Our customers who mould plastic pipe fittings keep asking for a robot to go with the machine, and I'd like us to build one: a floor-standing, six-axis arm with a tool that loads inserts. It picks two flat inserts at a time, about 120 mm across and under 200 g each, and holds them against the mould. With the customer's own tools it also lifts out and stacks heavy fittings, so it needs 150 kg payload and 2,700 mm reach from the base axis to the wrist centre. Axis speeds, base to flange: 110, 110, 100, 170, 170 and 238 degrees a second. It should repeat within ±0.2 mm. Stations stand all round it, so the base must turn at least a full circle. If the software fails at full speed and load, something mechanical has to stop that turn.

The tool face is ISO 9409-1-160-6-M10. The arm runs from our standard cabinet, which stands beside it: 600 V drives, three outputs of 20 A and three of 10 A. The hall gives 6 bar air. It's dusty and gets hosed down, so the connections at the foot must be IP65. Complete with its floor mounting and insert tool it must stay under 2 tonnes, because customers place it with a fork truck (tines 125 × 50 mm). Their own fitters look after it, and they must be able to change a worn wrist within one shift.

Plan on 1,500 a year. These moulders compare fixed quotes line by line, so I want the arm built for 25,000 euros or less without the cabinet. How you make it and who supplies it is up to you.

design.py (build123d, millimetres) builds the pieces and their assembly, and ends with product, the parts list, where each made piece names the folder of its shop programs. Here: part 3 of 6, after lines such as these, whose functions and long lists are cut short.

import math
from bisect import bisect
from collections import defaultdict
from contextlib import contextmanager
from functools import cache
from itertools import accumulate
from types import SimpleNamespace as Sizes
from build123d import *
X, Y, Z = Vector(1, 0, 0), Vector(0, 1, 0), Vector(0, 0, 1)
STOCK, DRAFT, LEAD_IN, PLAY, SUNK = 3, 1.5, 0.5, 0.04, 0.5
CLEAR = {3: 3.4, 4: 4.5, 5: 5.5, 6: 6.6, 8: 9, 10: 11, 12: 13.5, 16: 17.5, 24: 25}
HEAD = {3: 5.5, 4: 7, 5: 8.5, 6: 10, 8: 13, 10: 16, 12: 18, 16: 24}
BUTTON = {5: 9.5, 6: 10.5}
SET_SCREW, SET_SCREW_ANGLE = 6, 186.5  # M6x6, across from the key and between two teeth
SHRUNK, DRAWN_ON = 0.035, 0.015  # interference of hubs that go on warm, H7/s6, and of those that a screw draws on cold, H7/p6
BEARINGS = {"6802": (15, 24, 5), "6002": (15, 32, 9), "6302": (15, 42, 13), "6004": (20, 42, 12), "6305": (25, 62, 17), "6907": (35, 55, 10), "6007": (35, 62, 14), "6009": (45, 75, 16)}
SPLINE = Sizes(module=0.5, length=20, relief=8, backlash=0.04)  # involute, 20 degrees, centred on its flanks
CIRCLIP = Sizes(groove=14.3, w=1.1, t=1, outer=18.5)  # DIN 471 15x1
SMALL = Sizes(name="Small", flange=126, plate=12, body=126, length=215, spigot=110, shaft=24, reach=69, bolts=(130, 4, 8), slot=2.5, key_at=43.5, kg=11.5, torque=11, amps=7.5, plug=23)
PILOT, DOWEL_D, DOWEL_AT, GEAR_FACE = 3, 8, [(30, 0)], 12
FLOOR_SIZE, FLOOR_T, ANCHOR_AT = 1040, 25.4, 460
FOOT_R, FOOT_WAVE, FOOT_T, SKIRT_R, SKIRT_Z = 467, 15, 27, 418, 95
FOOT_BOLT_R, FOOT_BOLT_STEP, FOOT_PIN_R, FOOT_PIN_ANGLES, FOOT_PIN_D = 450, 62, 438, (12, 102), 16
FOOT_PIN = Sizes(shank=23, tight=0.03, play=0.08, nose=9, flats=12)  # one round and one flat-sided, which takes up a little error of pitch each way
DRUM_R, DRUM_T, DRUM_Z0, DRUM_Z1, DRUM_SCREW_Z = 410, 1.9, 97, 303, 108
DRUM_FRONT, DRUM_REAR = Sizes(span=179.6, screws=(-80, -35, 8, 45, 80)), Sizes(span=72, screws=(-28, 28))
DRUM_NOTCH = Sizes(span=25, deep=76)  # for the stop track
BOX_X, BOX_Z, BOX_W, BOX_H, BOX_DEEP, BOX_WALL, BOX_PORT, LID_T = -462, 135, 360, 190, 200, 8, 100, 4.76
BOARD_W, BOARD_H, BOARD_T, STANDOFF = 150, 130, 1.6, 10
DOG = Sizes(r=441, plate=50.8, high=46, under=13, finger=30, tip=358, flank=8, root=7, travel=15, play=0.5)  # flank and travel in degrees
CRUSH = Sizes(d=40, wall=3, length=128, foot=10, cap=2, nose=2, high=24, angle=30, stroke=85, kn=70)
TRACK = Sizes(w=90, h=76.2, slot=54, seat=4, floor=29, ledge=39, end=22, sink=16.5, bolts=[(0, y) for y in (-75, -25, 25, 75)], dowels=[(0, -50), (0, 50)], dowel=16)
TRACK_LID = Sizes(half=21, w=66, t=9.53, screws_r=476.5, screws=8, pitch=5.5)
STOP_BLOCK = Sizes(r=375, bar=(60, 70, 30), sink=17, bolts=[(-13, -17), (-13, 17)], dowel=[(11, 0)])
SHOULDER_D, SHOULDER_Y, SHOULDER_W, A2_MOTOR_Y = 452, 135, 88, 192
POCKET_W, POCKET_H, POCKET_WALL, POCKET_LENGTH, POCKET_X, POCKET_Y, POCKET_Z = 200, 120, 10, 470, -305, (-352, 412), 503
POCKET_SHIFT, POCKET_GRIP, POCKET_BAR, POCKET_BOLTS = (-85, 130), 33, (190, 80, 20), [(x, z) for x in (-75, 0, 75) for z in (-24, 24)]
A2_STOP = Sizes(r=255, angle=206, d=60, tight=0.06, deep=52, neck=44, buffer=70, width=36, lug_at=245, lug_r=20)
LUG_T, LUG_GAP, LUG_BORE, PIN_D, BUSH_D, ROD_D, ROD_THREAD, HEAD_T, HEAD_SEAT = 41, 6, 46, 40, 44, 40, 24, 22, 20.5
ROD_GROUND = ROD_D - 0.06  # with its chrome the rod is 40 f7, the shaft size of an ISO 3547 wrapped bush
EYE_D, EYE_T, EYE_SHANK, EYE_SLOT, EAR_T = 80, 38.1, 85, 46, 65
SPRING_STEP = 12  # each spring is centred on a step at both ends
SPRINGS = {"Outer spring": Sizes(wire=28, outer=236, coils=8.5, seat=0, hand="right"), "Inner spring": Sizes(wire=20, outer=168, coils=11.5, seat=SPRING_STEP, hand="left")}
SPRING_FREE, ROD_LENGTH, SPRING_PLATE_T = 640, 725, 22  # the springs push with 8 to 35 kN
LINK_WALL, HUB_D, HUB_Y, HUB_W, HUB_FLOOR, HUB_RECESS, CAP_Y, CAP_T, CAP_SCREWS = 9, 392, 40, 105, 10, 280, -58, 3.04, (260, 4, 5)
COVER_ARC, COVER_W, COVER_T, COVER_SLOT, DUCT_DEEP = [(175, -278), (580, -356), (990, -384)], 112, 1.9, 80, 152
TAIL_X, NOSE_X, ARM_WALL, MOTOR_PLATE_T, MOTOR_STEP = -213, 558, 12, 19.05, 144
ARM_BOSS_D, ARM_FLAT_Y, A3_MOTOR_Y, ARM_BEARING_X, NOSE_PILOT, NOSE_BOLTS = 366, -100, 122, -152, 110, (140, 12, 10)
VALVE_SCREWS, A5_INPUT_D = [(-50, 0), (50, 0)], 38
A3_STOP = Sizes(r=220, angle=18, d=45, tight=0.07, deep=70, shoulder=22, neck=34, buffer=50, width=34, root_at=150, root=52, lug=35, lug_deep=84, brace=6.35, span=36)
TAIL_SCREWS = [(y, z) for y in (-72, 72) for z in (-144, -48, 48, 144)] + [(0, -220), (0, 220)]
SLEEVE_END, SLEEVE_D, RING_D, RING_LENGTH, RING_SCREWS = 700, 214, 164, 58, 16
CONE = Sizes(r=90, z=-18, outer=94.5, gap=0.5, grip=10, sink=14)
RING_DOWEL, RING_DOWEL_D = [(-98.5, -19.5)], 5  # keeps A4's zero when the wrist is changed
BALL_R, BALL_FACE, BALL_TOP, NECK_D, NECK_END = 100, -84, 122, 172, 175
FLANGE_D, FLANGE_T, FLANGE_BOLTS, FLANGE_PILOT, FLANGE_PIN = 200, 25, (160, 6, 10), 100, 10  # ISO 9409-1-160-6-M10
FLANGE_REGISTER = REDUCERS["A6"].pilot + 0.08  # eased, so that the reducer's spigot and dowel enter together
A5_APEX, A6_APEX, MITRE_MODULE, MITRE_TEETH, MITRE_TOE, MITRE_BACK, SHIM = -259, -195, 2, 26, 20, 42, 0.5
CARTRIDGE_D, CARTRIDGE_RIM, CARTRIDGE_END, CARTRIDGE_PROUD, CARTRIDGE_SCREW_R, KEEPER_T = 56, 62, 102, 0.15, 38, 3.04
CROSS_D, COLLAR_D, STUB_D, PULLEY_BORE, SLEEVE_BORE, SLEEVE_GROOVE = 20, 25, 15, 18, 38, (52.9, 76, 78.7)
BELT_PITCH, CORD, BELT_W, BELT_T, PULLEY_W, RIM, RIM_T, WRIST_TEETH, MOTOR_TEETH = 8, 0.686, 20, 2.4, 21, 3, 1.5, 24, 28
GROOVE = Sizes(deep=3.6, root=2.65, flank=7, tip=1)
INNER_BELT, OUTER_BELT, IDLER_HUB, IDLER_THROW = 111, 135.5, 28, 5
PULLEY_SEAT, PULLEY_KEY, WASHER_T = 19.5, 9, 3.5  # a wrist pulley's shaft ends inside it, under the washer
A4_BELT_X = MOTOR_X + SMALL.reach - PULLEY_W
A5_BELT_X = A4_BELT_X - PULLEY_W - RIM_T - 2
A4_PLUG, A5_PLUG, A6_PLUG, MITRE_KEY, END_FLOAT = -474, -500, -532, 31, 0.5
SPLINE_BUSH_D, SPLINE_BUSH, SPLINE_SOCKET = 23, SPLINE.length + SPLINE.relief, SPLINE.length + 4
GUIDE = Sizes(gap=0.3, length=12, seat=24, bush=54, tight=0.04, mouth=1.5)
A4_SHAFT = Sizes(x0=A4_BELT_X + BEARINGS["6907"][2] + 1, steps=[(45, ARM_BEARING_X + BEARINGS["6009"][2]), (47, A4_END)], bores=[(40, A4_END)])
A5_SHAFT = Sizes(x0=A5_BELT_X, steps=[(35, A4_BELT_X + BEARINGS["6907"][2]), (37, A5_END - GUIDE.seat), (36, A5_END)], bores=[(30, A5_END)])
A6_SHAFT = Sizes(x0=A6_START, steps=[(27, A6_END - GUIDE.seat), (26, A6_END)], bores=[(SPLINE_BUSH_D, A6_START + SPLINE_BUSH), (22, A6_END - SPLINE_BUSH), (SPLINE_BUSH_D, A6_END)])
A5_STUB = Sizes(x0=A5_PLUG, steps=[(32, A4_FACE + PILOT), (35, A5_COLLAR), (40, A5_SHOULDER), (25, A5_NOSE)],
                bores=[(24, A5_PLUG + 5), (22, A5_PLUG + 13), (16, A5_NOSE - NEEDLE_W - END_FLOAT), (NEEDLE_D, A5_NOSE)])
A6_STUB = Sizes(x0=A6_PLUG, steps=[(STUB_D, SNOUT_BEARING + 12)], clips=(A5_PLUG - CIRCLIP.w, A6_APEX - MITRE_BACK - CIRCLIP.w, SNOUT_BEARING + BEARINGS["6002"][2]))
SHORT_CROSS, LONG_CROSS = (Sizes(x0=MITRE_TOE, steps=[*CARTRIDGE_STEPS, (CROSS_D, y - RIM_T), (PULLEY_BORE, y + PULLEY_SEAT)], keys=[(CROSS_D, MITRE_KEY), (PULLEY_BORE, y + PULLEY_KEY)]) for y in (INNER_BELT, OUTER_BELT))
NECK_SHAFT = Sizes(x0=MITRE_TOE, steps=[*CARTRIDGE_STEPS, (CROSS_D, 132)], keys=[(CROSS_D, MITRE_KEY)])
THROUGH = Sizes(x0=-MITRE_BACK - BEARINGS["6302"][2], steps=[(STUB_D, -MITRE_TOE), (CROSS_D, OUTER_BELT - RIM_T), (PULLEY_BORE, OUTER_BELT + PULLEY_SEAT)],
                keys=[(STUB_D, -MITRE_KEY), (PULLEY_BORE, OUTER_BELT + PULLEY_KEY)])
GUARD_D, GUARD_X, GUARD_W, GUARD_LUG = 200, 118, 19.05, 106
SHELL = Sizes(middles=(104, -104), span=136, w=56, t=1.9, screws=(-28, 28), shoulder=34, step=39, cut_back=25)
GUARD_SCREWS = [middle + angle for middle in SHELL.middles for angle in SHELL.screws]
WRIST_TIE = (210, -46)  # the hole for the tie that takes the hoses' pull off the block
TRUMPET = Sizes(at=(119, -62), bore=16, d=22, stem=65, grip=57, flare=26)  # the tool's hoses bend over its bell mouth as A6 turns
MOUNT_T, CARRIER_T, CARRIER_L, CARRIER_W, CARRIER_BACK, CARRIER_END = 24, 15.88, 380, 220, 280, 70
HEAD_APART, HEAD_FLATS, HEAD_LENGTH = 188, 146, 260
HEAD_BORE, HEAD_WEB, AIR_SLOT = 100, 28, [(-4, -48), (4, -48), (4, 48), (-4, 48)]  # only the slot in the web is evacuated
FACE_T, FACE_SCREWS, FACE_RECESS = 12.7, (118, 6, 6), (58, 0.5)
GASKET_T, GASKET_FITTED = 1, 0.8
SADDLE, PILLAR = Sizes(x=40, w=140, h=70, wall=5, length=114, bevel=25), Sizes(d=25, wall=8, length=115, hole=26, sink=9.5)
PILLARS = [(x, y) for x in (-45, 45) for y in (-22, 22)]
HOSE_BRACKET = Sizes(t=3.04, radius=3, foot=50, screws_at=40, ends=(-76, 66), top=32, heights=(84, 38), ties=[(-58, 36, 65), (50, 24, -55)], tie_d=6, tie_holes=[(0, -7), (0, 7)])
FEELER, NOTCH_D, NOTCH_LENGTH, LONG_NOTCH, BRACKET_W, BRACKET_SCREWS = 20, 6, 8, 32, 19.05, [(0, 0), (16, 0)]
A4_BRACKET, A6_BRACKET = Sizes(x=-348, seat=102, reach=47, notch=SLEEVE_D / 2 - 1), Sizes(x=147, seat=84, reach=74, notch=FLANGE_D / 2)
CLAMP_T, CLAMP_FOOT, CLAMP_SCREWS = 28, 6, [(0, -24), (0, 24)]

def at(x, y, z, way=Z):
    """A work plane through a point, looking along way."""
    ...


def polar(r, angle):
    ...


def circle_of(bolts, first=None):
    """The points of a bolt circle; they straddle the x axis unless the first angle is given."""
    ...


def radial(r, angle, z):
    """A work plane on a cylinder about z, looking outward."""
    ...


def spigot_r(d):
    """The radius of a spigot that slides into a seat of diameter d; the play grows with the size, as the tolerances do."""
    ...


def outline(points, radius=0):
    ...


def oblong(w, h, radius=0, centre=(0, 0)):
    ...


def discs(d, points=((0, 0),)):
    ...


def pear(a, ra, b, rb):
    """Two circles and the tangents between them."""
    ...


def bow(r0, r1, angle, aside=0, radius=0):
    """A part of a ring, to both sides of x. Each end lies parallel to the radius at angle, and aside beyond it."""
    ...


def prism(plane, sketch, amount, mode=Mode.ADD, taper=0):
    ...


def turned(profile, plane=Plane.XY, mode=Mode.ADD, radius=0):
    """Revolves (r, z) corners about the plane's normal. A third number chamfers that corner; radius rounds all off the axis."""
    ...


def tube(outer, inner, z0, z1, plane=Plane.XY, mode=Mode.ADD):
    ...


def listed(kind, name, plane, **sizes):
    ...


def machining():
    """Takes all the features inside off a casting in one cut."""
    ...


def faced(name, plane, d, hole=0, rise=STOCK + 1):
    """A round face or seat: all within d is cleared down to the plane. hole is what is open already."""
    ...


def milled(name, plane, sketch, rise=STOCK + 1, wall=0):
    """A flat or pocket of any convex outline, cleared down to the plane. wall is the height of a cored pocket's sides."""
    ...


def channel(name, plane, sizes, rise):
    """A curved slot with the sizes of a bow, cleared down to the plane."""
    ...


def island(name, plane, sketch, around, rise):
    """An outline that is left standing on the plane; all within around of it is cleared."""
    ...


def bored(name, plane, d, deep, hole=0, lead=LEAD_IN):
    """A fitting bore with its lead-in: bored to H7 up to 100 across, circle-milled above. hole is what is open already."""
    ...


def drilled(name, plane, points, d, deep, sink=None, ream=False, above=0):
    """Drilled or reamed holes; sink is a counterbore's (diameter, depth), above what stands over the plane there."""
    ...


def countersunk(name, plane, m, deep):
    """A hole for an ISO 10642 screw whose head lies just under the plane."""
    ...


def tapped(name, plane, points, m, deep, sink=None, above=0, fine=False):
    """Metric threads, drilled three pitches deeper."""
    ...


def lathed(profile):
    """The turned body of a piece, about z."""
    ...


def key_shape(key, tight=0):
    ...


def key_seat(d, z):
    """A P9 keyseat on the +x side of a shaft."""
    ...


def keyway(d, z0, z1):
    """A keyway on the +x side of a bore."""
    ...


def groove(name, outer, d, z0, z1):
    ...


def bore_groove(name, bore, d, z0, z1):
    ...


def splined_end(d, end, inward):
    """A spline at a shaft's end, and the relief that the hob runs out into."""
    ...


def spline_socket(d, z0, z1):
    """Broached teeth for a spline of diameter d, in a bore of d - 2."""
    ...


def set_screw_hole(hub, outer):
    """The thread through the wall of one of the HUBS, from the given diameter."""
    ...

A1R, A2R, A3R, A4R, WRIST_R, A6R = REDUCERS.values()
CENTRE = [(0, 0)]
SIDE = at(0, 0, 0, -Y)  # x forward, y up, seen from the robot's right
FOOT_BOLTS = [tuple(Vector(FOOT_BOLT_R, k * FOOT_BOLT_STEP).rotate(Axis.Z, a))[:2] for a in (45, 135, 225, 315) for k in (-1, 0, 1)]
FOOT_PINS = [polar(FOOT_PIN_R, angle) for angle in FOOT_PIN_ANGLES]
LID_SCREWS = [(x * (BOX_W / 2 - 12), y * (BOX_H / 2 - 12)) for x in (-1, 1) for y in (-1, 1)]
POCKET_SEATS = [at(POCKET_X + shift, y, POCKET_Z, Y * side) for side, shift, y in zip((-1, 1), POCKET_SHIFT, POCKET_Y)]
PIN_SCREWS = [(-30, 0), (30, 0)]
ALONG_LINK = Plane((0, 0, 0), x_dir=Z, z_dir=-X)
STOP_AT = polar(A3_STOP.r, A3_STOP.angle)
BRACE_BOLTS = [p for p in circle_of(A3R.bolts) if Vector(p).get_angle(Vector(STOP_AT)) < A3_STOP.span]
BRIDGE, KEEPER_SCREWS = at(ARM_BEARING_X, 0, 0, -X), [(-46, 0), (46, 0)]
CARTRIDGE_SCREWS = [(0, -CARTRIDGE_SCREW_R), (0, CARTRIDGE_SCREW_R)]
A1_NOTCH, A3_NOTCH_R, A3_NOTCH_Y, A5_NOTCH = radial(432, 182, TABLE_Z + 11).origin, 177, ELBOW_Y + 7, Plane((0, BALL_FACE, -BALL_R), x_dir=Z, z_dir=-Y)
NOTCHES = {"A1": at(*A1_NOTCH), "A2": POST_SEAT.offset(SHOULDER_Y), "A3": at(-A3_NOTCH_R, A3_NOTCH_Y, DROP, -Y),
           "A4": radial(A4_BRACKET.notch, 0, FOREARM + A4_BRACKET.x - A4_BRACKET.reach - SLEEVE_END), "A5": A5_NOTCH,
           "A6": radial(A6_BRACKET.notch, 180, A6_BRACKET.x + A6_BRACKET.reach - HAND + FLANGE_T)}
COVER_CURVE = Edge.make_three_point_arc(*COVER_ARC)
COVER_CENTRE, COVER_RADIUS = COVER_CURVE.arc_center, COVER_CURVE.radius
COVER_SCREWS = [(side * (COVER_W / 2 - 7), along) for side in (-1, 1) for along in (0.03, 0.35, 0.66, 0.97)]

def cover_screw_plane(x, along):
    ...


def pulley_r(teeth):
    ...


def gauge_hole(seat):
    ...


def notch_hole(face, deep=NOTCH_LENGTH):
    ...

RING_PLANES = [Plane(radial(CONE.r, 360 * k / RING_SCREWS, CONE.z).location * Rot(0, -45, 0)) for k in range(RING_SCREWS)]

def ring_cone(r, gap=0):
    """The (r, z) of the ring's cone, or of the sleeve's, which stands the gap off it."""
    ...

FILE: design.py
def make_wrist_ring():
    """Carries the A4 reducer, so that the wrist unplugs as one unit, with its oil in it. Its spigot finds the sleeve before the splines meet."""
    r, seat = spigot_r(RING_D), A4R.flange / 2 + 0.5
    with BuildPart() as part, machining():
        lathed([(A4R.body / 2, -RING_LENGTH), (r, -RING_LENGTH, 1), ring_cone(r), ring_cone(CONE.outer), (CONE.outer, 0), (SLEEVE_D / 2 - 1, 0), (SLEEVE_D / 2 - 1, 10, 1),
                (seat, 10), (seat, 0), (A4R.body / 2, 0, LEAD_IN)])
        tapped("reducer bolts", Plane.XY, circle_of(A4R.bolts), 6, 15)
        drilled("wrist dowel", at(0, 0, 10), RING_DOWEL, RING_DOWEL_D, 12, ream=True)
        notch_hole(NOTCHES["A4"])
        for plane in RING_PLANES:
            tapped("wrist screw", plane, CENTRE, 8, 12)
    return part.part


def make_tool_flange():
    with BuildPart() as part:
        lathed([(15, PILOT + 1), (FLANGE_REGISTER / 2, PILOT + 1), (FLANGE_REGISTER / 2, 0, LEAD_IN), (84, 0), (FLANGE_D / 2, 6), (FLANGE_D / 2, FLANGE_T, 1),
                (FLANGE_PILOT / 2, FLANGE_T, LEAD_IN), (FLANGE_PILOT / 2, FLANGE_T - 8), (47, FLANGE_T - 8), (47, FLANGE_T - 16), (15, FLANGE_T - 16)])
        drilled("A6 bolts", at(0, 0, FLANGE_T - 16), circle_of(A6R.out_bolts), CLEAR[8], FLANGE_T - 15)
        drilled("A6 dowels", at(0, 0, FLANGE_T - 16), A6R.dowels, DOWEL_D, FLANGE_T - 14, ream=True)
        notch_hole(NOTCHES["A6"])
        tapped("tool screws", at(0, 0, FLANGE_T), circle_of(FLANGE_BOLTS), 10, 15)
        drilled("tool pin", at(0, 0, FLANGE_T), [(FLANGE_BOLTS[0] / 2, 0)], FLANGE_PIN, 12, ream=True)
    return part.part


def shaft(s, lead=LEAD_IN, mouth=LEAD_IN):
    """A stepped shaft of bar or drawn tube, with its keyseats; mouth is the lead-in at the far end of its bore. One that ends in a wrist pulley has a thread to draw it on."""
    sides = []
    for steps, leads in ((s.steps, (lead, lead)), (getattr(s, "bores", [(0, s.steps[-1][1])]), (LEAD_IN, mouth))):
        starts = [s.x0] + [z for _, z in steps]
        first, *middle, last = [(d / 2, z) for start, (d, end) in zip(starts, steps) for z in (start, end)]
        sides.append([(*first, leads[0]), *middle, (*last, leads[1])] if first[0] else [first, last])
    lathed(sides[0] + sides[1][::-1])
    for d, z in getattr(s, "keys", ()):
        key_seat(d, z)
    if s.steps[-1][0] == PULLEY_BORE:
        tapped("draw thread", at(0, 0, s.steps[-1][1]), CENTRE, 6, 13)


def drive_tube(s):
    """The blind broach runs out into a groove, where its chips break off."""
    (bore, end), = s.bores
    with BuildPart() as part:
        shaft(s, mouth=GUIDE.mouth)
        bore_groove("broach relief", bore, bore + 2.6, end - SPLINE_SOCKET - SPLINE.relief, end - SPLINE_SOCKET)
        spline_socket(bore + 2, end - SPLINE_SOCKET - SPLINE.relief / 2, end)
    return part.part


def make_tube_guide():
    """Pressed into the sleeve's floor, round the A4 tube."""
    r, bore = (GUIDE.bush + 2 * GUIDE.tight) / 2, A4_SHAFT.steps[-1][0] / 2 + GUIDE.gap
    with BuildPart() as part:
        lathed([(bore, 0, 2), (r, 0), (r, GUIDE.length, LEAD_IN), (bore, GUIDE.length, LEAD_IN)])
    return part.part


def guide_ring(inner, outer):
    """Pressed onto the end of the inner tube, within the outer one."""
    bore, r = (inner.steps[-1][0] - GUIDE.tight) / 2, outer.bores[0][0] / 2 - GUIDE.gap
    with BuildPart() as part:
        lathed([(bore, 0, LEAD_IN), (r, 0, LEAD_IN), (r, GUIDE.length, 1), (bore, GUIDE.length)])
    return part.part


def make_a5_guide_ring():
    return guide_ring(A5_SHAFT, A4_SHAFT)


def make_a6_guide_ring():
    return guide_ring(A6_SHAFT, A5_SHAFT)


def make_a4_shaft():
    return drive_tube(A4_SHAFT)


def make_a5_shaft():
    return drive_tube(A5_SHAFT)


def plain_shaft(s):
    with BuildPart() as part:
        shaft(s)
    return part.part


def make_a6_shaft():
    """It floats between the splines of motor and wrist, and would whirl at 1.6 times its top speed."""
    return plain_shaft(A6_SHAFT)


def make_short_cross_shaft():
    return plain_shaft(SHORT_CROSS)


def make_long_cross_shaft():
    return plain_shaft(LONG_CROSS)

def make_through_shaft():
    return plain_shaft(THROUGH)


def make_neck_shaft():
    with BuildPart() as part:
        shaft(NECK_SHAFT)
        splined_end(*NECK_SHAFT.steps[-1], -1)
    return part.part


def make_a5_stub():
    with BuildPart() as part:
        shaft(A5_STUB, 1)
        splined_end(A5_STUB.steps[0][0], A5_PLUG, 1)
    return part.part


def make_a6_stub():
    with BuildPart() as part:
        shaft(A6_STUB, 0.8)
        splined_end(STUB_D, A6_PLUG, 1)
        key_seat(STUB_D, A6_APEX - MITRE_KEY)
        for z in A6_STUB.clips:
            groove("circlip groove", STUB_D, CIRCLIP.groove, z, z + CIRCLIP.w)
    return part.part


def make_spline_bush():
    """Pressed into each end of the A6 tube."""
    r, bore = (SPLINE_BUSH_D + 0.05) / 2, STUB_D / 2 - 1
    with BuildPart() as part:
        lathed([(bore, 0, 1.5), (r, 0, LEAD_IN), (r, SPLINE_BUSH, LEAD_IN), (bore, SPLINE_BUSH, 1.5)])
        spline_socket(STUB_D, 0, SPLINE_BUSH)
    return part.part


def make_bearing_sleeve():
    """It slides into its bore on an O-ring, and a keeper plate clamps its rim."""
    _, outer, width = BEARINGS["6004"]
    r, z0, z1, top = spigot_r(CARTRIDGE_D), MITRE_BACK, CARTRIDGE_END, CARTRIDGE_END + CARTRIDGE_PROUD
    with BuildPart() as part:
        lathed([(outer / 2, z0, LEAD_IN), (r, z0, 1), (r, z1 - 4), (CARTRIDGE_RIM / 2, z1 - 4), (CARTRIDGE_RIM / 2, top), (outer / 2, top, LEAD_IN),
                (outer / 2, z1 - width), (SLEEVE_BORE / 2, z1 - width), (SLEEVE_BORE / 2, z0 + width + 0.2), (outer / 2, z0 + width + 0.2)])
        groove("O-ring groove", CARTRIDGE_D, *SLEEVE_GROOVE)
    return part.part


def make_tensioner_post():
    with BuildPart() as part:
        lathed([(4.5, 0), (11, 0, LEAD_IN), (11, OUTER_BELT - INNER_BELT, LEAD_IN), (4.5, OUTER_BELT - INNER_BELT)])
    return part.part


def make_belt_washer():
    """The outer flange of a wrist pulley, screwed on after the belt."""
    r, spigot = round(pulley_r(WRIST_TEETH) + RIM), spigot_r(PULLEY_BORE)
    with BuildPart() as part:
        lathed([(0, -1), (spigot, -1), (spigot, 0), (r, 0), (r, 1), (15, 2), (12, WASHER_T), (0, WASHER_T)])
        countersunk("screw", at(0, 0, WASHER_T), 6, WASHER_T + 2)
    return part.part


# Hubs with a set screw, as (shaft, z of the screw). They are shrunk onto tubes whose walls are too thin for a key
HUBS = {"A4 shaft pulley": (A4_SHAFT.steps[0][0], 4.5), "A5 shaft pulley": (A5_SHAFT.steps[0][0], PULLEY_W / 2), "Mitre gear 25": (A5_STUB.steps[-1][0], 36)}


def groove_side(teeth):
    """Half of a pulley's groove on +x: the centre of its root, the two ends of its flank, and the centre and the end of its tip radius."""
    r = pulley_r(teeth)
    root, along, across = Vector(r - GROOVE.deep + GROOVE.root, 0), Vector(polar(1, GROOVE.flank)), Vector(polar(1, GROOVE.flank + 90))
    beside = root + across * (GROOVE.root + GROOVE.tip)
    tip = beside + along * (math.sqrt((r - GROOVE.tip) ** 2 - beside.dot(across) ** 2) - beside.dot(along))
    return root, root + across * GROOVE.root, tip - across * GROOVE.tip, tip, tip.normalized() * r


def pulley_grooves(teeth):
    _, foot, head, centre, crest = groove_side(teeth)
    with BuildSketch(mode=Mode.PRIVATE) as one:
        with BuildLine():
            Line(foot, head)
            ThreePointArc(head, centre + (head + crest - centre * 2).normalized() * GROOVE.tip, crest)
            Polyline(crest, crest + X * 2, (crest.X + 2, 0))
            mirror(about=Plane.XZ)
            ThreePointArc(foot, (pulley_r(teeth) - GROOVE.deep, 0), (foot.X, -foot.Y))
        make_face()
    with BuildSketch(mode=Mode.PRIVATE) as grooves:
        with PolarLocations(0, teeth, 180 / teeth):
            add(one.sketch)
    return grooves.sketch


def pulley(name, teeth, bore, hub=0, hub_d=44, recess=None, tight=SHRUNK):
    """A toothed pulley that sits tight on its shaft: teeth from z = 0 up, rim and hub below. recess is a counterbore's (diameter, floor)."""
    r, tips, back, front = (bore - tight * (1.5 if name in HUBS else 1)) / 2, pulley_r(teeth), -RIM_T - hub, recess[1] if recess else PULLEY_W
    outside = [(hub_d / 2, back, LEAD_IN), (hub_d / 2, -RIM_T)] if hub else []
    outside += [(round(tips + RIM), -RIM_T), (round(tips + RIM), 0), (tips, 0), (tips, PULLEY_W, LEAD_IN)]
    inside = [(recess[0] / 2, PULLEY_W, LEAD_IN), (recess[0] / 2, front)] if recess else []
    with BuildPart() as part:
        lathed([(r, back, LEAD_IN), *outside, *inside, (r, front, LEAD_IN)])
        extrude(pulley_grooves(teeth), PULLEY_W, dir=Z, mode=Mode.SUBTRACT)
        listed("grooves", "teeth", Plane.XY, count=teeth, outer=tips, rise=PULLEY_W)
        if name in HUBS:
            set_screw_hole(name, 2 * tips)
        else:
            keyway(bore, back, front)
    return part.part


def make_a4_motor_pulley():
    return pulley("A4 motor pulley", MOTOR_TEETH, SMALL.shaft, A4_BELT_X - A5_BELT_X)


def make_a5_motor_pulley():
    return pulley("A5 motor pulley", MOTOR_TEETH, SMALL.shaft)


def make_a4_shaft_pulley():
    _, outer, width = BEARINGS["6907"]
    return pulley("A4 shaft pulley", MOTOR_TEETH, A4_SHAFT.steps[0][0], ARM_BEARING_X - A4_BELT_X - PULLEY_W - RIM_T, 54, (outer, PULLEY_W - width))


def make_a5_shaft_pulley():
    return pulley("A5 shaft pulley", MOTOR_TEETH, A5_SHAFT.steps[0][0], A4_BELT_X - A5_BELT_X - PULLEY_W - RIM_T, 41)


def make_wrist_pulley():
    return pulley("Wrist pulley", WRIST_TEETH, PULLEY_BORE, tight=DRAWN_ON)


def make_a5_input_pulley():
    return pulley("A5 input pulley", WRIST_TEETH, A5_INPUT_D)


def flank(teeth, module, backlash):
    """Three points of an involute flank from root to tip, as (radius, half angle in degrees)."""
    pitch = module * teeth / 2
    base = pitch * math.cos(math.radians(20))
    involute = lambda r: math.tan(math.acos(min(base / r, 1))) - math.acos(min(base / r, 1))
    low, tip = max(base, pitch - 1.25 * module), pitch + module
    return [(r, math.degrees((math.pi * module / 2 - backlash) / 2 / pitch + involute(pitch) - involute(r))) for r in (low, (low + tip) / 2, tip)]


def make_trunnion_pin():
    """Its shoulder holds the barrel sideways; grease passes down its middle and out along the bush."""
    r, seat, shoulder = (PIN_D - PLAY) / 2, (LUG_BORE - PLAY) / 2, LUG_T + LUG_GAP - 0.5
    with BuildPart() as part:
        lathed([(0, -shoulder - 19.5), (r, -shoulder - 19.5, 1), (r, -shoulder), (seat, -shoulder, LEAD_IN), (seat, 0), (38, 0), (38, 8, 1), (0, 8)])
        drilled("pin screws", at(0, 0, 8), PIN_SCREWS, CLEAR[6], 9, sink=(11, 4))
        grease_hole(at(0, 0, 8), shoulder + 28)
    return part.part


def grease_hole(plane, deep):
    drilled("grease way", plane, CENTRE, 7, deep)
    tapped("grease nipple", plane, CENTRE, 8, 8, fine=True)


def stop_post(stop, shoulder, tip):
    r, neck = (stop.d + stop.tight) / 2, stop.neck / 2
    lathed([(0, -stop.deep), (r, -stop.deep, 1), (r, shoulder, 1), (neck, shoulder), (neck, tip, 1), (0, tip)])


def make_stop_post():
    """Shrunk into the column; its end carries the A2 buffer and notch."""
    with BuildPart() as part:
        stop_post(A2_STOP, SHOULDER_Y - HUB_Y, SHOULDER_Y)
        notch_hole(at(0, 0, SHOULDER_Y))
    return part.part


def make_elbow_stop_post():
    """Shrunk into the forearm; its end carries the A3 buffer."""
    with BuildPart() as part:
        stop_post(A3_STOP, A3_STOP.shoulder, A3_STOP.shoulder + A3_STOP.width)
    return part.part


def foot_pin():
    """Pressed into the floor plate; the base slides down over its nose."""
    shank, r = (FOOT_PIN_D + FOOT_PIN.tight) / 2, (FOOT_PIN_D - FOOT_PIN.play) / 2
    lathed([(0, -FOOT_PIN.shank), (shank, -FOOT_PIN.shank, LEAD_IN), (shank, -2), (r, 0), (r, FOOT_T - FOOT_PIN.nose), (r - FOOT_PIN.nose / 3, FOOT_T), (0, FOOT_T)])


def make_round_foot_pin():
    with BuildPart() as part:
        foot_pin()
    return part.part


def make_diamond_foot_pin():
    """Its two lands lie on y, across the line to the round pin."""
    with BuildPart() as part:
        foot_pin()
        for angle in (-30, 30, 150, 210):
            milled("flat", at(0, 0, 0), Rot(0, 0, angle) * oblong(11, 22, 5, ((FOOT_PIN.flats + 11) / 2, 0)), FOOT_T)
    return part.part


def make_eye_pin():
    tight = (PIN_D + 0.07) / 2
    with BuildPart() as part:
        lathed([(0, -143), (PIN_D / 2 - PLAY / 2, -143, 1), (PIN_D / 2 - PLAY / 2, -62), (tight, -60), (tight, 0), (28, 0), (28, 5, 1), (0, 5)])
        tapped("puller thread", at(0, 0, 5), CENTRE, 20, 30)
    return part.part


def make_balancer_rod():
    r, t = ROD_GROUND / 2, ROD_THREAD / 2
    with BuildPart() as part:
        lathed([(0, -54), (t, -54, 2), (t, 0), (r, 0, LEAD_IN), (r, ROD_LENGTH, 1), (t, ROD_LENGTH), (t, ROD_LENGTH + 40, 2), (0, ROD_LENGTH + 40)])
    return part.part


def spring_steps():
    """The outline of the two steps that stand in the springs' ends."""
    outer, inner = (spring.outer / 2 - spring.wire - 1 for spring in SPRINGS.values())
    return [(outer, 0), (outer, SPRING_STEP, 2), (inner, SPRING_STEP), (inner, 2 * SPRING_STEP, 2)]


def make_spring_plate():
    with BuildPart() as part:
        lathed([(12.25, -SPRING_PLATE_T), (30, -SPRING_PLATE_T), (80, -10), (116, -10, 1), (116, 0, 1), *spring_steps(), (55, 2 * SPRING_STEP), (50, 8), (20.25, 8, LEAD_IN), (20.25, 0), (12.25, 0)])
    return part.part


def make_spring_seat():
    """Lies under the barrel head, centred on the guide bush."""
    r = BUSH_D / 2 + 0.1
    with BuildPart() as part:
        lathed([(r, 0, 1), *spring_steps(), (r, 2 * SPRING_STEP, 1)])
    return part.part


def coil(name):
    spring = SPRINGS[name]
    with BuildPart() as part:
        tube(spring.outer, spring.outer - 2 * spring.wire, 0, SPRING_FITTED - 2 * spring.seat)
    return part.part


def make_outer_spring():
    return coil("Outer spring")


def make_inner_spring():
    return coil("Inner spring")


# The carrier's screws are driven through the gap between the heads
CARRIER_BOLTS, CARRIER_PINS = [(x, y) for x in (-58, 58) for y in (-12, 12)], circle_of((FLANGE_BOLTS[0], 2), 0)


def make_tool_mount():
    r = spigot_r(FLANGE_PILOT)
    with BuildPart() as part:
        lathed([(20, -6, 1), (r, -6, LEAD_IN), (r, 0), (FLANGE_D / 2, 0, 1), (FLANGE_D / 2, MOUNT_T, 1), (20, MOUNT_T, 1)])
        drilled("tool screws", at(0, 0, MOUNT_T), circle_of(FLANGE_BOLTS), CLEAR[10], MOUNT_T + 1, sink=(18, 12))
        drilled("tool pins", at(0, 0, MOUNT_T), CARRIER_PINS, FLANGE_PIN, MOUNT_T + 2, ream=True)
        tapped("carrier screws", at(0, 0, MOUNT_T), CARRIER_BOLTS, 8, 16)
    return part.part


# ======== Sheet, plate and sawn pieces
def plate(shape, thickness, *holes):
    """A cut plate with (diameter, points) holes."""
    with BuildSketch(mode=Mode.PRIVATE) as blank:
        add(shape)
        for d, points in holes:
            add(discs(d, points), mode=Mode.SUBTRACT)
    prism(Plane.XY, blank.sketch, thickness)
    listed("blank", "blank", Plane.XY, sketch=blank.sketch, thickness=thickness)


def make_floor_plate():
    with BuildPart() as part:
        plate(Rot(0, 0, 45) * oblong(FLOOR_SIZE, FLOOR_SIZE, 30), FLOOR_T, (40, circle_of((2 * ANCHOR_AT * math.sqrt(2), 4), 0)))
        tapped("foot bolts", at(0, 0, FLOOR_T), FOOT_BOLTS, 24, FLOOR_T + 6)
        drilled("locating pins", at(0, 0, FLOOR_T), FOOT_PINS, FOOT_PIN_D, FLOOR_T + 2, ream=True)
    return part.part


def band(r0, r1, z0, z1, start, span, mode=Mode.ADD):
    """A part of a ring about z."""
    revolve(Plane.XZ.rotated((0, 0, start)) * outline([(r0, z0), (r1, z0), (r1, z1), (r0, z1)]), Axis.Z, span, mode=mode)


def drum_panel(panel, notched=0):
    """notched is the end, 1 or -1, that lies by the stop track."""
    with BuildPart() as part:
        band(DRUM_R, DRUM_R + DRUM_T, DRUM_Z0, DRUM_Z1, -panel.span / 2, panel.span)
        if notched:
            band(DRUM_R - 5, DRUM_R + 5, DRUM_Z1 - DRUM_NOTCH.deep, DRUM_Z1 + 5, notched * panel.span / 2 - DRUM_NOTCH.span, 2 * DRUM_NOTCH.span, Mode.SUBTRACT)
        for angle in panel.screws:
            tube(CLEAR[6], 0, -5, 5, radial(DRUM_R, angle, DRUM_SCREW_Z), Mode.SUBTRACT)
    return part.part


def make_front_drum():
    return drum_panel(DRUM_FRONT)


def make_rear_drum():
    return drum_panel(DRUM_REAR, -1)


def make_left_rear_drum():
    return drum_panel(DRUM_REAR, 1)


def make_cable_cover():
    arc = [COVER_CURVE.position_at(u) for u in (0, 0.5, 1)]
    outer = [p + (p - COVER_CENTRE).normalized() * COVER_T for p in arc]
    with BuildPart() as part:
        with BuildSketch(ALONG_LINK):
            with BuildLine():
                ThreePointArc(*arc)
                Line(arc[2], outer[2])
                ThreePointArc(*outer)
                Line(outer[0], arc[0])
            make_face()
        extrude(amount=COVER_W / 2, both=True)
        for screw in COVER_SCREWS:
            tube(CLEAR[5], 0, -5, 5, cover_screw_plane(*screw), Mode.SUBTRACT)
    return part.part


EYE_NIPPLE = radial(EYE_D / 2, -105, EYE_T / 2)


def make_rod_eye():
    end, length = at(-EYE_SHANK, 0, EYE_T / 2, -X), EYE_SHANK + STOCK
    with BuildSketch() as shape:
        add([discs(EYE_D), oblong(length, 42, centre=(-length / 2, 0))])
        fillet(shape.vertices().filter_by_position(Axis.X, -EYE_D / 2, 0), 8)
    with BuildPart() as part:
        plate(shape.sketch, EYE_T)
        drilled("rough bore", at(0, 0, EYE_T), CENTRE, 36, EYE_T + 1)
        bored("bush seat", at(0, 0, EYE_T), BUSH_D, EYE_T + 0.5, 36)
        faced("shank end", end, 64)
        faced("thread relief", end.offset(-7), ROD_THREAD + 2, rise=7)
        tapped("rod thread", end.offset(-7), CENTRE, ROD_THREAD, 38)
        grease_hole(EYE_NIPPLE, (EYE_D - BUSH_D) / 2 + 1)
    return part.part


def make_hub_cap():
    with BuildPart() as part:
        plate(discs(HUB_RECESS - 2), CAP_T, (CLEAR[5], circle_of(CAP_SCREWS)))
    return part.part


POWER_AT, DATA_AT, BOARD_AT, AIR_AT, BULKHEAD_DEEP = (-95, 0), (-30, -50), (80, 0), (-30, 45), 16
# The motor socket is a modular one of size 24B, with that size's flange, cut-out and screws
POWER_FLANGE, POWER_SIZE, POWER_DEEP, MODULE_PITCH = (43, 140), (34, 111), 18, 14.65
POWER_SCREWS = [(x, y) for x in (-16, 16) for y in (-65, 65)]
# Its six modules, as (contacts in each row, pitch, distance of the rows, pin diameter): three of 4 x 40 A, two of 6 x 16 A, one of 17 x 10 A
MODULES = [((4,), 8, 0, 4)] * 3 + [((3, 3), 9, 6, 2.5)] * 2 + [((6, 5, 6), 5, 4, 1.6)]
CONTACTS = [(pitch * (i - (count - 1) / 2), MODULE_PITCH * (k - (len(MODULES) - 1) / 2) + apart * (j - (len(rows) - 1) / 2), d)
            for k, (rows, pitch, apart, d) in enumerate(MODULES) for j, count in enumerate(rows) for i in range(count)]
FRAME_EARTH = (0, -51)  # the terminal on the modules' frame
DATA_SCREWS = circle_of((40, 4))
BOARD_HOLES = [(x * (BOARD_W / 2 - 6), y * (BOARD_H / 2 - 6)) for x in (-1, 0, 1) for y in (-1, 1)]


def shifted(points, by):
    return [(x + by[0], y + by[1]) for x, y in points]


def make_box_lid():
    with BuildPart() as part:
        plate(oblong(BOX_W, BOX_H, 14) - oblong(POWER_SIZE[0] + 1, POWER_SIZE[1] + 1, 3, POWER_AT), LID_T, (CLEAR[6], LID_SCREWS), (24, [DATA_AT]))
        tapped("socket screws", at(0, 0, LID_T), shifted(POWER_SCREWS, POWER_AT) + shifted(DATA_SCREWS, DATA_AT), 4, LID_T + 2)
        tapped("air bulkhead", at(0, 0, LID_T), [AIR_AT], 16, LID_T + 3, fine=True)
        drilled("standoffs", at(0, 0, LID_T), shifted(BOARD_HOLES, BOARD_AT), 4.2, LID_T + 1)
    return part.part


def make_resolver_board():
    with BuildPart() as part:
        plate(oblong(BOARD_W, BOARD_H), BOARD_T, (3.2, BOARD_HOLES))
    return part.part


WRIST_MOTORS = {"A4": MOTOR_STEP, "A6": 0, "A5": -MOTOR_STEP}


def make_motor_plate():
    """The A4 and A5 motors slide 2.5 mm each way on their slotted flanges, by which their belts are fitted and tensioned."""
    with BuildPart() as part:
        plate(oblong(178, 474, 44), MOTOR_PLATE_T, (SMALL.spigot - 4, [(0, y) for y in WRIST_MOTORS.values()]))
        for axis, y in WRIST_MOTORS.items():
            bored("motor spigot", at(0, y, MOTOR_PLATE_T), SMALL.spigot + (0 if axis == "A6" else 2 * SMALL.slot), MOTOR_PLATE_T + 0.5, SMALL.spigot - 4)
            tapped("motor screws", at(0, y, MOTOR_PLATE_T), circle_of(SMALL.bolts), 8, MOTOR_PLATE_T + 3)
        drilled("plate screws", at(0, 0, MOTOR_PLATE_T), TAIL_SCREWS, CLEAR[8], MOTOR_PLATE_T + 1, sink=(15, 8))
    return part.part


GUARD_SEAT = radial(GUARD_LUG, 0, GUARD_W / 2)


def make_hose_ring():
    """Round the neck, open toward the cheek, with a lug for the hose block and a horn beside it that carries the trumpet and a tie."""
    with BuildPart() as part:
        ring = discs(GUARD_D) + oblong(40, 76, 3, (GUARD_LUG - 20, 0)) - discs(NECK_D + 0.4) - oblong(60, 200, centre=(-108, 0))
        plate(ring + pear((98, WRIST_TIE[1]), 10, WRIST_TIE, 10) + discs(TRUMPET.d + 12, [TRUMPET.at]), GUARD_W)
        drilled("trumpet seat", at(0, 0, GUARD_W), [TRUMPET.at], TRUMPET.d, GUARD_W + 2, ream=True)
        drilled("tie hole", at(0, 0, GUARD_W), [WRIST_TIE], CLEAR[8], GUARD_W + 1)
        tapped("block screws", GUARD_SEAT, CLAMP_SCREWS, 8, 12)
        for angle in GUARD_SCREWS:
            drilled("ring screw", radial(GUARD_D / 2, angle, GUARD_W / 2), CENTRE, CLEAR[6], 16)
    return part.part


def make_hose_guard():
    """One of two shells round the neck, which keep the tool's hoses off the A6 reducer."""
    r, half = GUARD_D / 2, math.radians(SHELL.step - SHELL.shoulder) * (GUARD_D + SHELL.t) / 4
    with BuildPart() as part:
        band(r, r + SHELL.t, 0, SHELL.w, -SHELL.span / 2, SHELL.span)
        for side in (-1, 1):
            band(r - 5, r + 5, 0, SHELL.cut_back, min(side * SHELL.step, side * 90), 90 - SHELL.step, Mode.SUBTRACT)
            slant = outline([(0, side * half), (SHELL.cut_back, -side * half), (SHELL.cut_back, -side * 2 * half), (0, -side * 2 * half)])
            prism(radial(r - 8, side * (SHELL.shoulder + SHELL.step) / 2, 0), slant, 16, Mode.SUBTRACT)
        for angle in SHELL.screws:
            tube(CLEAR[6], 0, -5, 5, radial(r, angle, GUARD_W / 2), Mode.SUBTRACT)
    return part.part


def box_tube(w, h, wall, length):
    prism(at(-length / 2, 0, 0, X), oblong(w, h, 2 * wall) - oblong(w - 2 * wall, h - 2 * wall, wall), length)


def pocket_wall(k):
    """The wall that lies on the column, from outside."""
    return at(POCKET_SHIFT[k], 0, 0, -POCKET_SEATS[k].z_dir).offset(POCKET_W / 2)


def make_fork_pocket():
    """Screwed from the column's side into a bar inside it."""
    with BuildPart() as part:
        box_tube(POCKET_W, POCKET_H, POCKET_WALL, POCKET_LENGTH)
        drilled("pocket screws", pocket_wall(0), POCKET_BOLTS, CLEAR[16], POCKET_WALL + 1)
    return part.part


def make_left_fork_pocket():
    """Screwed on through a bar inside it, by way of holes in its outer wall."""
    with BuildPart() as part:
        box_tube(POCKET_W, POCKET_H, POCKET_WALL, POCKET_LENGTH)
        drilled("pocket screws", pocket_wall(1), POCKET_BOLTS, CLEAR[16], POCKET_WALL + 1)
        drilled("driver ways", pocket_wall(1).reverse().offset(POCKET_W), POCKET_BOLTS, 25, POCKET_WALL + 1)
    return part.part


def flat_bar(length, w, h):
    prism(at(-length / 2, 0, 0, X), oblong(w, h), length)


def make_pocket_nut_bar():
    with BuildPart() as part:
        flat_bar(*POCKET_BAR)
        tapped("pocket screws", at(0, 0, POCKET_BAR[2] / 2), POCKET_BOLTS, 16, POCKET_BAR[2] + 4)
    return part.part


def make_pocket_clamp_bar():
    with BuildPart() as part:
        flat_bar(*POCKET_BAR)
        drilled("pocket screws", at(0, 0, POCKET_BAR[2] / 2), POCKET_BOLTS, CLEAR[16], POCKET_BAR[2] + 1)
    return part.part


TRACK_R, SLOT_R = ((DOG.r - w / 2, DOG.r + w / 2) for w in (TRACK.w, TRACK.slot))
TRACK_ENDS = [at(*polar(math.sqrt(DOG.r ** 2 - CRUSH.length ** 2 / 4), side * CRUSH.angle), TRACK.floor + CRUSH.high,
                 Vector(polar(1, side * (CRUSH.angle + 90)))).offset(CRUSH.length / 2 + TRACK.end) for side in (-1, 1)]
TRACK_LID_SCREWS = [polar(TRACK_LID.screws_r, TRACK_LID.pitch * (k - (TRACK_LID.screws - 1) / 2)) for k in range(TRACK_LID.screws)]
TRACK_TOOLING = [polar(TRACK_LID.screws_r, side * angle) for side in (-1, 1) for angle in (22, 28, 34, 38)]


def make_stop_track():
    """Curved about A1. Its inner wall is low, so that the finger and the stop block pass over it."""
    floor = at(DOG.r, 0, TRACK.floor)
    with BuildPart() as part:
        plate(bow(*TRACK_R, CRUSH.angle, CRUSH.length / 2 + TRACK.end, 5), TRACK.h)
        drilled("tooling holes", at(0, 0, TRACK.h), TRACK_TOOLING, 7, TRACK.h + 1)
        milled("seat", at(DOG.r - 6, 0, TRACK.seat, -Z), oblong(130, 240, 10.5), TRACK.seat)
        channel("slot", at(0, 0, TRACK.floor), (*SLOT_R, CRUSH.angle, CRUSH.length / 2, 10.5), TRACK.h - TRACK.floor)
        channel("ledge", at(0, 0, TRACK.ledge), (TRACK_R[0] - 6, SLOT_R[0] + 3, CRUSH.angle, CRUSH.length / 2 + 2 * TRACK.end, 10.5), TRACK.h - TRACK.ledge)
        drilled("track screws", floor, TRACK.bolts, CLEAR[16], TRACK.floor + 1, sink=(26, TRACK.sink))
        drilled("track dowels", floor, TRACK.dowels, TRACK.dowel, TRACK.floor + 2, ream=True)
        tapped("lid screws", at(0, 0, TRACK.h), TRACK_LID_SCREWS, 8, 24)
        for end_face in TRACK_ENDS:
            drilled("buffer screw", end_face, CENTRE, CLEAR[8], TRACK.end + 1)
    return part.part


def make_track_lid():
    """Keeps the dog in its slot, and carries A1's notch pin."""
    with BuildPart() as part:
        plate(bow(TRACK_R[1] - TRACK_LID.w, TRACK_R[1], TRACK_LID.half, radius=3), TRACK_LID.t)
        for x, y in TRACK_LID_SCREWS:
            countersunk("lid screw", at(x, y, TRACK_LID.t), 8, TRACK_LID.t + 1)
        notch_hole(at(-A1_NOTCH.X, -A1_NOTCH.Y, TRACK_LID.t))
    return part.part


def make_stop_dog():
    """Its ends meet the buffers squarely, and the flanks of its finger lie flat on the stop block."""
    r0, r1, over = SLOT_R[0] + DOG.play, SLOT_R[1] - DOG.play, DOG.under + DOG.finger
    shoe, beside_shoe = bow(r0, r1, CRUSH.angle - DOG.travel, -CRUSH.length / 2, DOG.root), (DOG.tip - 8, r0 - 1, 0, 44, 10.5)
    with BuildSketch() as top:
        add(shoe)
        add(bow(DOG.tip, DOG.r, DOG.flank, -STOP_BLOCK.bar[1] / 2, DOG.root))
        fillet(top.vertices().sort_by_distance((r0, 0, 0))[:2], DOG.root)
    with BuildPart() as part:
        plate(Face(top.sketch.wire().offset_2d(STOCK)), DOG.plate)
        milled("top", at(0, 0, DOG.high), oblong(r1 - r0 + 12, 130, 10.5, (DOG.r, 0)), DOG.plate - DOG.high)
        channel("finger's top", at(0, 0, over), beside_shoe, DOG.plate - over)
        island("shoe above the finger", at(0, 0, over), shoe, 2 * STOCK, DOG.high - over)
        island("shoe and finger", at(0, 0, DOG.under), top.sketch, 2 * STOCK, DOG.finger)
        channel("finger's underside", at(0, 0, DOG.under, -Z), beside_shoe, DOG.under)
        island("shoe under the finger", at(0, 0, DOG.under, -Z), shoe, 2 * STOCK, DOG.under)
    return part.part


def make_stop_block():
    """Hangs under the table's rim, inside the drum."""
    face, high = at(0, 0, STOP_BLOCK.bar[2] / 2), STOP_BLOCK.bar[2]
    with BuildPart() as part:
        flat_bar(*STOP_BLOCK.bar)
        drilled("block screws", face, STOP_BLOCK.bolts, CLEAR[16], high + 1, sink=(26, STOP_BLOCK.sink))
        drilled("block dowel", face, STOP_BLOCK.dowel, TRACK.dowel, high + 2, ream=True)
    return part.part


def make_stop_brace():
    """Lies under four of the A3 reducer's bolts, which are countersunk to pass under the gauge cartridge, and reaches round the stop post."""
    inner, outer, eye, span = A3R.nose / 2 + 1, ARM_BOSS_D / 2 - 11, A3_STOP.lug - 3, A3_STOP.span
    with BuildSketch() as shape:
        with BuildLine():
            for side in (-1, 1):
                ThreePointArc(*[polar(outer, side * angle) for angle in (14, 25, span)])
                Line(polar(outer, side * span), polar(inner, side * span))
                Line(polar(outer, side * 14), Vector(polar(eye, side * 82)) + X * A3_STOP.r)
            ThreePointArc(*[polar(inner, side * span) for side in (-1, 0, 1)])
            CenterArc((A3_STOP.r, 0), eye, -82, 2 * 82)
        make_face()
        fillet(shape.vertices().filter_by_position(Axis.X, outer - 10, outer), 30)
    with BuildPart() as part:
        plate(Rot(0, 0, A3_STOP.angle) * shape.sketch, A3_STOP.brace, (A3_STOP.d + 0.3, [STOP_AT]))
        for x, y in BRACE_BOLTS:
            countersunk("reducer bolt", at(x, y, A3_STOP.brace), 10, A3_STOP.brace + 1)
    return part.part


def keeper(d, hole, points):
    """A plate with two ears, which bears all round on a rim or an outer ring."""
    with BuildPart() as part:
        plate(discs(d) + pear(points[0], 7, points[1], 7), KEEPER_T, (hole, CENTRE), (CLEAR[6], points))
    return part.part


def make_sleeve_keeper():
    return keeper(CARTRIDGE_RIM, 36, CARTRIDGE_SCREWS)


def make_bearing_keeper():
    return keeper(84, 68, KEEPER_SCREWS)


def bracket_top(b):
    return b.notch - b.seat + FEELER


def gauge_bracket(b):
    """Reaches over the joint with a gauge cartridge; it is cut lying on its side."""
    top, under = bracket_top(b), b.notch - b.seat + 2
    edge = Plane((0, top, BRACKET_W / 2), x_dir=X, z_dir=Y)
    with BuildPart() as part:
        plate(outline([(-8, 0), (24, 0), (24, under), (b.reach + 8, under), (b.reach + 8, top), (-8, top)], 2), BRACKET_W)
        drilled("bracket screws", edge, BRACKET_SCREWS, CLEAR[5], top + 1)
        gauge_hole(edge.shift_origin((b.reach, top, BRACKET_W / 2)))
    return part.part


def make_a4_gauge_bracket():
    return gauge_bracket(A4_BRACKET)


def make_a6_gauge_bracket():
    return gauge_bracket(A6_BRACKET)


HEADS = (-HEAD_APART / 2, HEAD_APART / 2)
HEAD_CORNERS = circle_of((HEAD_FLATS / math.cos(math.pi / 8), 8))

HEAD_CELLS = [[p for p in (polar(HEAD_BORE / 2, middle + a) for a in range(-90, 91, 6)) if abs(p[0]) > HEAD_WEB / 2] for middle in (0, 180)]
HEAD_HOLLOWS = [*HEAD_CELLS, AIR_SLOT]
FILTER, FILTER_SCREWS = Sizes(w=28, length=104, h=24, port=13), [(0, -34), (0, 34)]
FILTERS = [(-96, y - 12) for y in HEADS]
# Holes for the ties of the hoses
REAR_TIE, REAR_TIE_HOLES, FRONT_TIE = Pos(45, 128) * Rot(0, 0, 150), [(0, -8), (0, 8)], (-88, CARRIER_L / 2 - 12)


def make_tool_carrier():
    x, top = CARRIER_W / 2, at(0, 0, CARRIER_T)
    side = [(-x, CARRIER_L / 2), (CARRIER_END - x, CARRIER_L / 2), (x, CARRIER_BACK / 2)]
    with BuildPart() as part:
        plate(outline(side + [(u, -v) for u, v in side[::-1]], 12), CARRIER_T, (40, CENTRE))
        drilled("carrier screws", top, CARRIER_BOLTS, CLEAR[8], CARRIER_T + 1)
        drilled("front tie", top, [FRONT_TIE], CLEAR[8], CARRIER_T + 1)
        drilled("rear tie", Plane(REAR_TIE).offset(CARRIER_T), REAR_TIE_HOLES, CLEAR[8], CARRIER_T + 1)
        drilled("pillar screws", at(0, 0, 0, -Z), [p for y in HEADS for p in shifted(PILLARS, (SADDLE.x, y))], CLEAR[8], CARRIER_T + 1, sink=(15, PILLAR.sink))
        drilled("tool pins", top, CARRIER_PINS, FLANGE_PIN, CARRIER_T + 2, ream=True)
        drilled("filter screws", top, [p for centre in FILTERS for p in shifted(FILTER_SCREWS, centre)], CLEAR[5], CARRIER_T + 1)
    return part.part


BRACKET_FRONT = at(-HOSE_BRACKET.radius - HOSE_BRACKET.t, 0, 0, X)
BRACKET_TIES = [Pos(y, z) * Rot(0, 0, angle) for y, z, angle in HOSE_BRACKET.ties]


def hose_bracket_faces():
    """The foot, seen from above, and the upright, seen from behind."""
    b, half = HOSE_BRACKET, FILTER.length / 2 - 8
    (y0, y1), (high, low), bend = b.ends, b.heights, b.radius + b.t
    foot = outline([(0, y0), (b.foot - 30, y0), (b.foot, -half), (b.foot, y1), (0, y1)]) - discs(CLEAR[5], shifted(FILTER_SCREWS, (b.screws_at, 0)))
    holes = [tuple((tie * Pos(*p)).position)[:2] for tie in BRACKET_TIES for p in b.tie_holes]
    return foot, outline([(y0, bend), (y1, bend), (y1, low), (y0 + b.top, high), (y0, high)]) - discs(b.tie_d, holes)


def make_hose_bracket():
    b, (foot, upright) = HOSE_BRACKET, hose_bracket_faces()
    with BuildPart() as part:
        prism(Plane.XY, foot, b.t)
        revolve(part.faces().sort_by(Axis.X)[0], Axis((0, 0, b.radius + b.t), Y), 90)
        prism(BRACKET_FRONT, upright, b.t)
    return part.part


def make_head_pillar():
    with BuildPart() as part:
        tube(PILLAR.d, PILLAR.d - 2 * PILLAR.wall, -PILLAR.length / 2, PILLAR.length / 2, at(0, 0, 0, X))
    return part.part


def make_head_saddle():
    """It lies across its head, with its long wall on it."""
    lean = SADDLE.h * math.tan(math.radians(SADDLE.bevel))
    with BuildPart() as part:
        box_tube(SADDLE.w, SADDLE.h, SADDLE.wall, 2 * SADDLE.length)
        side = [(SADDLE.length / 2 - lean, -SADDLE.h), (SADDLE.length / 2 + lean, SADDLE.h)]
        prism(SIDE.offset(-SADDLE.w), outline(side + [(-u, v) for u, v in side[::-1]]), 2 * SADDLE.w, Mode.INTERSECT)
        for name, way, d in (("pillar holes", -1, PILLAR.hole), ("pillar screws", 1, CLEAR[8])):
            drilled(name, at(0, 0, way * SADDLE.h / 2, Z * way), [(y, x) for x, y in PILLARS], d, SADDLE.wall + 1)
    return part.part


def make_suction_head():
    with BuildPart() as part:
        prism(at(-HEAD_LENGTH / 2, 0, 0, X), outline(HEAD_CORNERS) - [outline(points) for points in HEAD_HOLLOWS], HEAD_LENGTH)
        for side in (-1, 1):
            tapped("plate screws", at(side * HEAD_LENGTH / 2, 0, 0, X * side), circle_of(FACE_SCREWS, 0), 6, 16)
        tapped("pillar screws", at(SADDLE.x, 0, -HEAD_FLATS / 2, -Z), PILLARS, 8, 16.5)
    return part.part


def make_head_gasket():
    with BuildPart() as part:
        plate(outline(HEAD_CORNERS) - outline(AIR_SLOT), GASKET_T, (CLEAR[6], circle_of(FACE_SCREWS, 0)))
    return part.part


def make_suction_plate():
    with BuildPart() as part:
        plate(outline(HEAD_CORNERS) + oblong(36, 60, 3, (0, HEAD_FLATS / 2 - 2)), FACE_T, (20, CENTRE))
        faced("recess", at(0, 0, FACE_T - FACE_RECESS[1]), FACE_RECESS[0], 20, FACE_RECESS[1])
        drilled("suction holes", at(0, 0, FACE_T), [(0, -22), (0, 24), (0, 46)], 8, FACE_T + 1)
        drilled("plate screws", at(0, 0, FACE_T), circle_of(FACE_SCREWS, 0), CLEAR[6], FACE_T + 1, sink=(11, 6.7))
    return part.part


def make_head_back():
    with BuildPart() as part:
        plate(outline(HEAD_CORNERS), FACE_T)
        tapped("hose fitting", at(0, 0, FACE_T), CENTRE, 10, FACE_T + 3, fine=True)
        drilled("plate screws", at(0, 0, FACE_T), circle_of(FACE_SCREWS, 0), CLEAR[6], FACE_T + 1, sink=(11, 6.7))
    return part.part


# ======== Bought parts
def revolved(profile):
    with BuildPart() as part:
        turned(profile)
    return part.part


def make_ring(outer, inner, z0, z1):
    return revolved([(inner / 2, z0), (outer / 2, z0), (outer / 2, z1), (inner / 2, z1)])


def make_pin(d, length):
    """ISO 2338 m6."""
    r = (d + 0.014) / 2
    return revolved([(0, 0), (r, 0, LEAD_IN), (r, length, LEAD_IN), (0, length)])


def hexagon(flats):
    return outline(circle_of((flats / math.cos(math.pi / 6), 6), 0))


def make_screw(m, length):
    """ISO 4762."""
    with BuildPart() as part:
        turned([(0, -length), (m / 2, -length, 0.4), (m / 2, 0), (HEAD[m] / 2, 0), (HEAD[m] / 2, m, m / 10), (0, m)])
        prism(at(0, 0, m), hexagon({3: 2.5, 4: 3, 5: 4, 6: 5, 8: 6, 10: 8, 12: 10, 16: 14}[m]), -0.55 * m, Mode.SUBTRACT)
    return part.part


def make_button(m, length):
    """ISO 7380."""
    with BuildPart() as part:
        turned([(0, -length), (m / 2, -length, 0.4), (m / 2, 0), (BUTTON[m] / 2, 0), (BUTTON[m] / 2, 0.1 * m), (0.7 * m, 0.35 * m), (0.4 * m, 0.55 * m), (0, 0.55 * m)])
        prism(at(0, 0, 0.55 * m), hexagon({5: 3, 6: 4}[m]), -0.35 * m, Mode.SUBTRACT)
    return part.part


def make_countersunk(m, length):
    """ISO 10642."""
    with BuildPart() as part:
        turned([(0, -length), (m / 2, -length, 0.4), (m / 2, -0.62 * m), (1.12 * m, 0), (0, 0)])
        prism(Plane.XY, hexagon({6: 4, 8: 5, 10: 6}[m]), -0.37 * m, Mode.SUBTRACT)
    return part.part


def make_bolt(m, length):
    """ISO 4017."""
    with BuildPart() as part:
        prism(Plane.XY, hexagon(1.5 * m), 0.625 * m)
        turned([(0, -length), (m / 2, -length, 0.6), (m / 2, 1), (0, 1)])
    return part.part


def make_set_screw():
    """ISO 4026."""
    with BuildPart() as part:
        turned([(0, -SET_SCREW), (SET_SCREW / 2, -SET_SCREW, 0.6), (SET_SCREW / 2, 0), (0, 0)])
        prism(Plane.XY, hexagon(3), -2.3, Mode.SUBTRACT)
    return part.part


def make_rod_nut():
    """ISO 7040."""
    with BuildPart() as part:
        prism(Plane.XY, hexagon(36) - discs(ROD_THREAD), 21.5)
        turned([(ROD_THREAD / 2, 21.5), (16.9, 21.5), (14.4, 28.7), (ROD_THREAD / 2, 28.7)])
    return part.part


def make_key(key):
    with BuildPart() as part:
        prism(Plane.XY, key_shape(key), key.h)
    return part.part


def make_race(code, side):
    """The rings carry the 0.01 interference of their seats (k5, N7). Bearings outside the oil rooms are sealed and greased for life."""
    bore, outer, width = BEARINGS[code]
    split, r = bore / 2 + 0.16 * (outer - bore), (outer + 0.01) / 2
    ridge = lambda gap: [(split + gap, width / 3 - gap), (split + 1 + gap, width / 3 - gap), (split + 1 + gap, 2 * width / 3 + gap), (split + gap, 2 * width / 3 + gap)]
    if side == "inner":
        return revolved([((bore - 0.01) / 2, 0), (split, 0), *ridge(0), (split, width), ((bore - 0.01) / 2, width)])
    return revolved([(split + 0.03, 0.3), (r - 2, 0.3), (r - 2, 0), (r, 0), (r, width), (r - 2, width), (r - 2, width - 0.3), (split + 0.03, width - 0.3), *ridge(0.03)[::-1]])
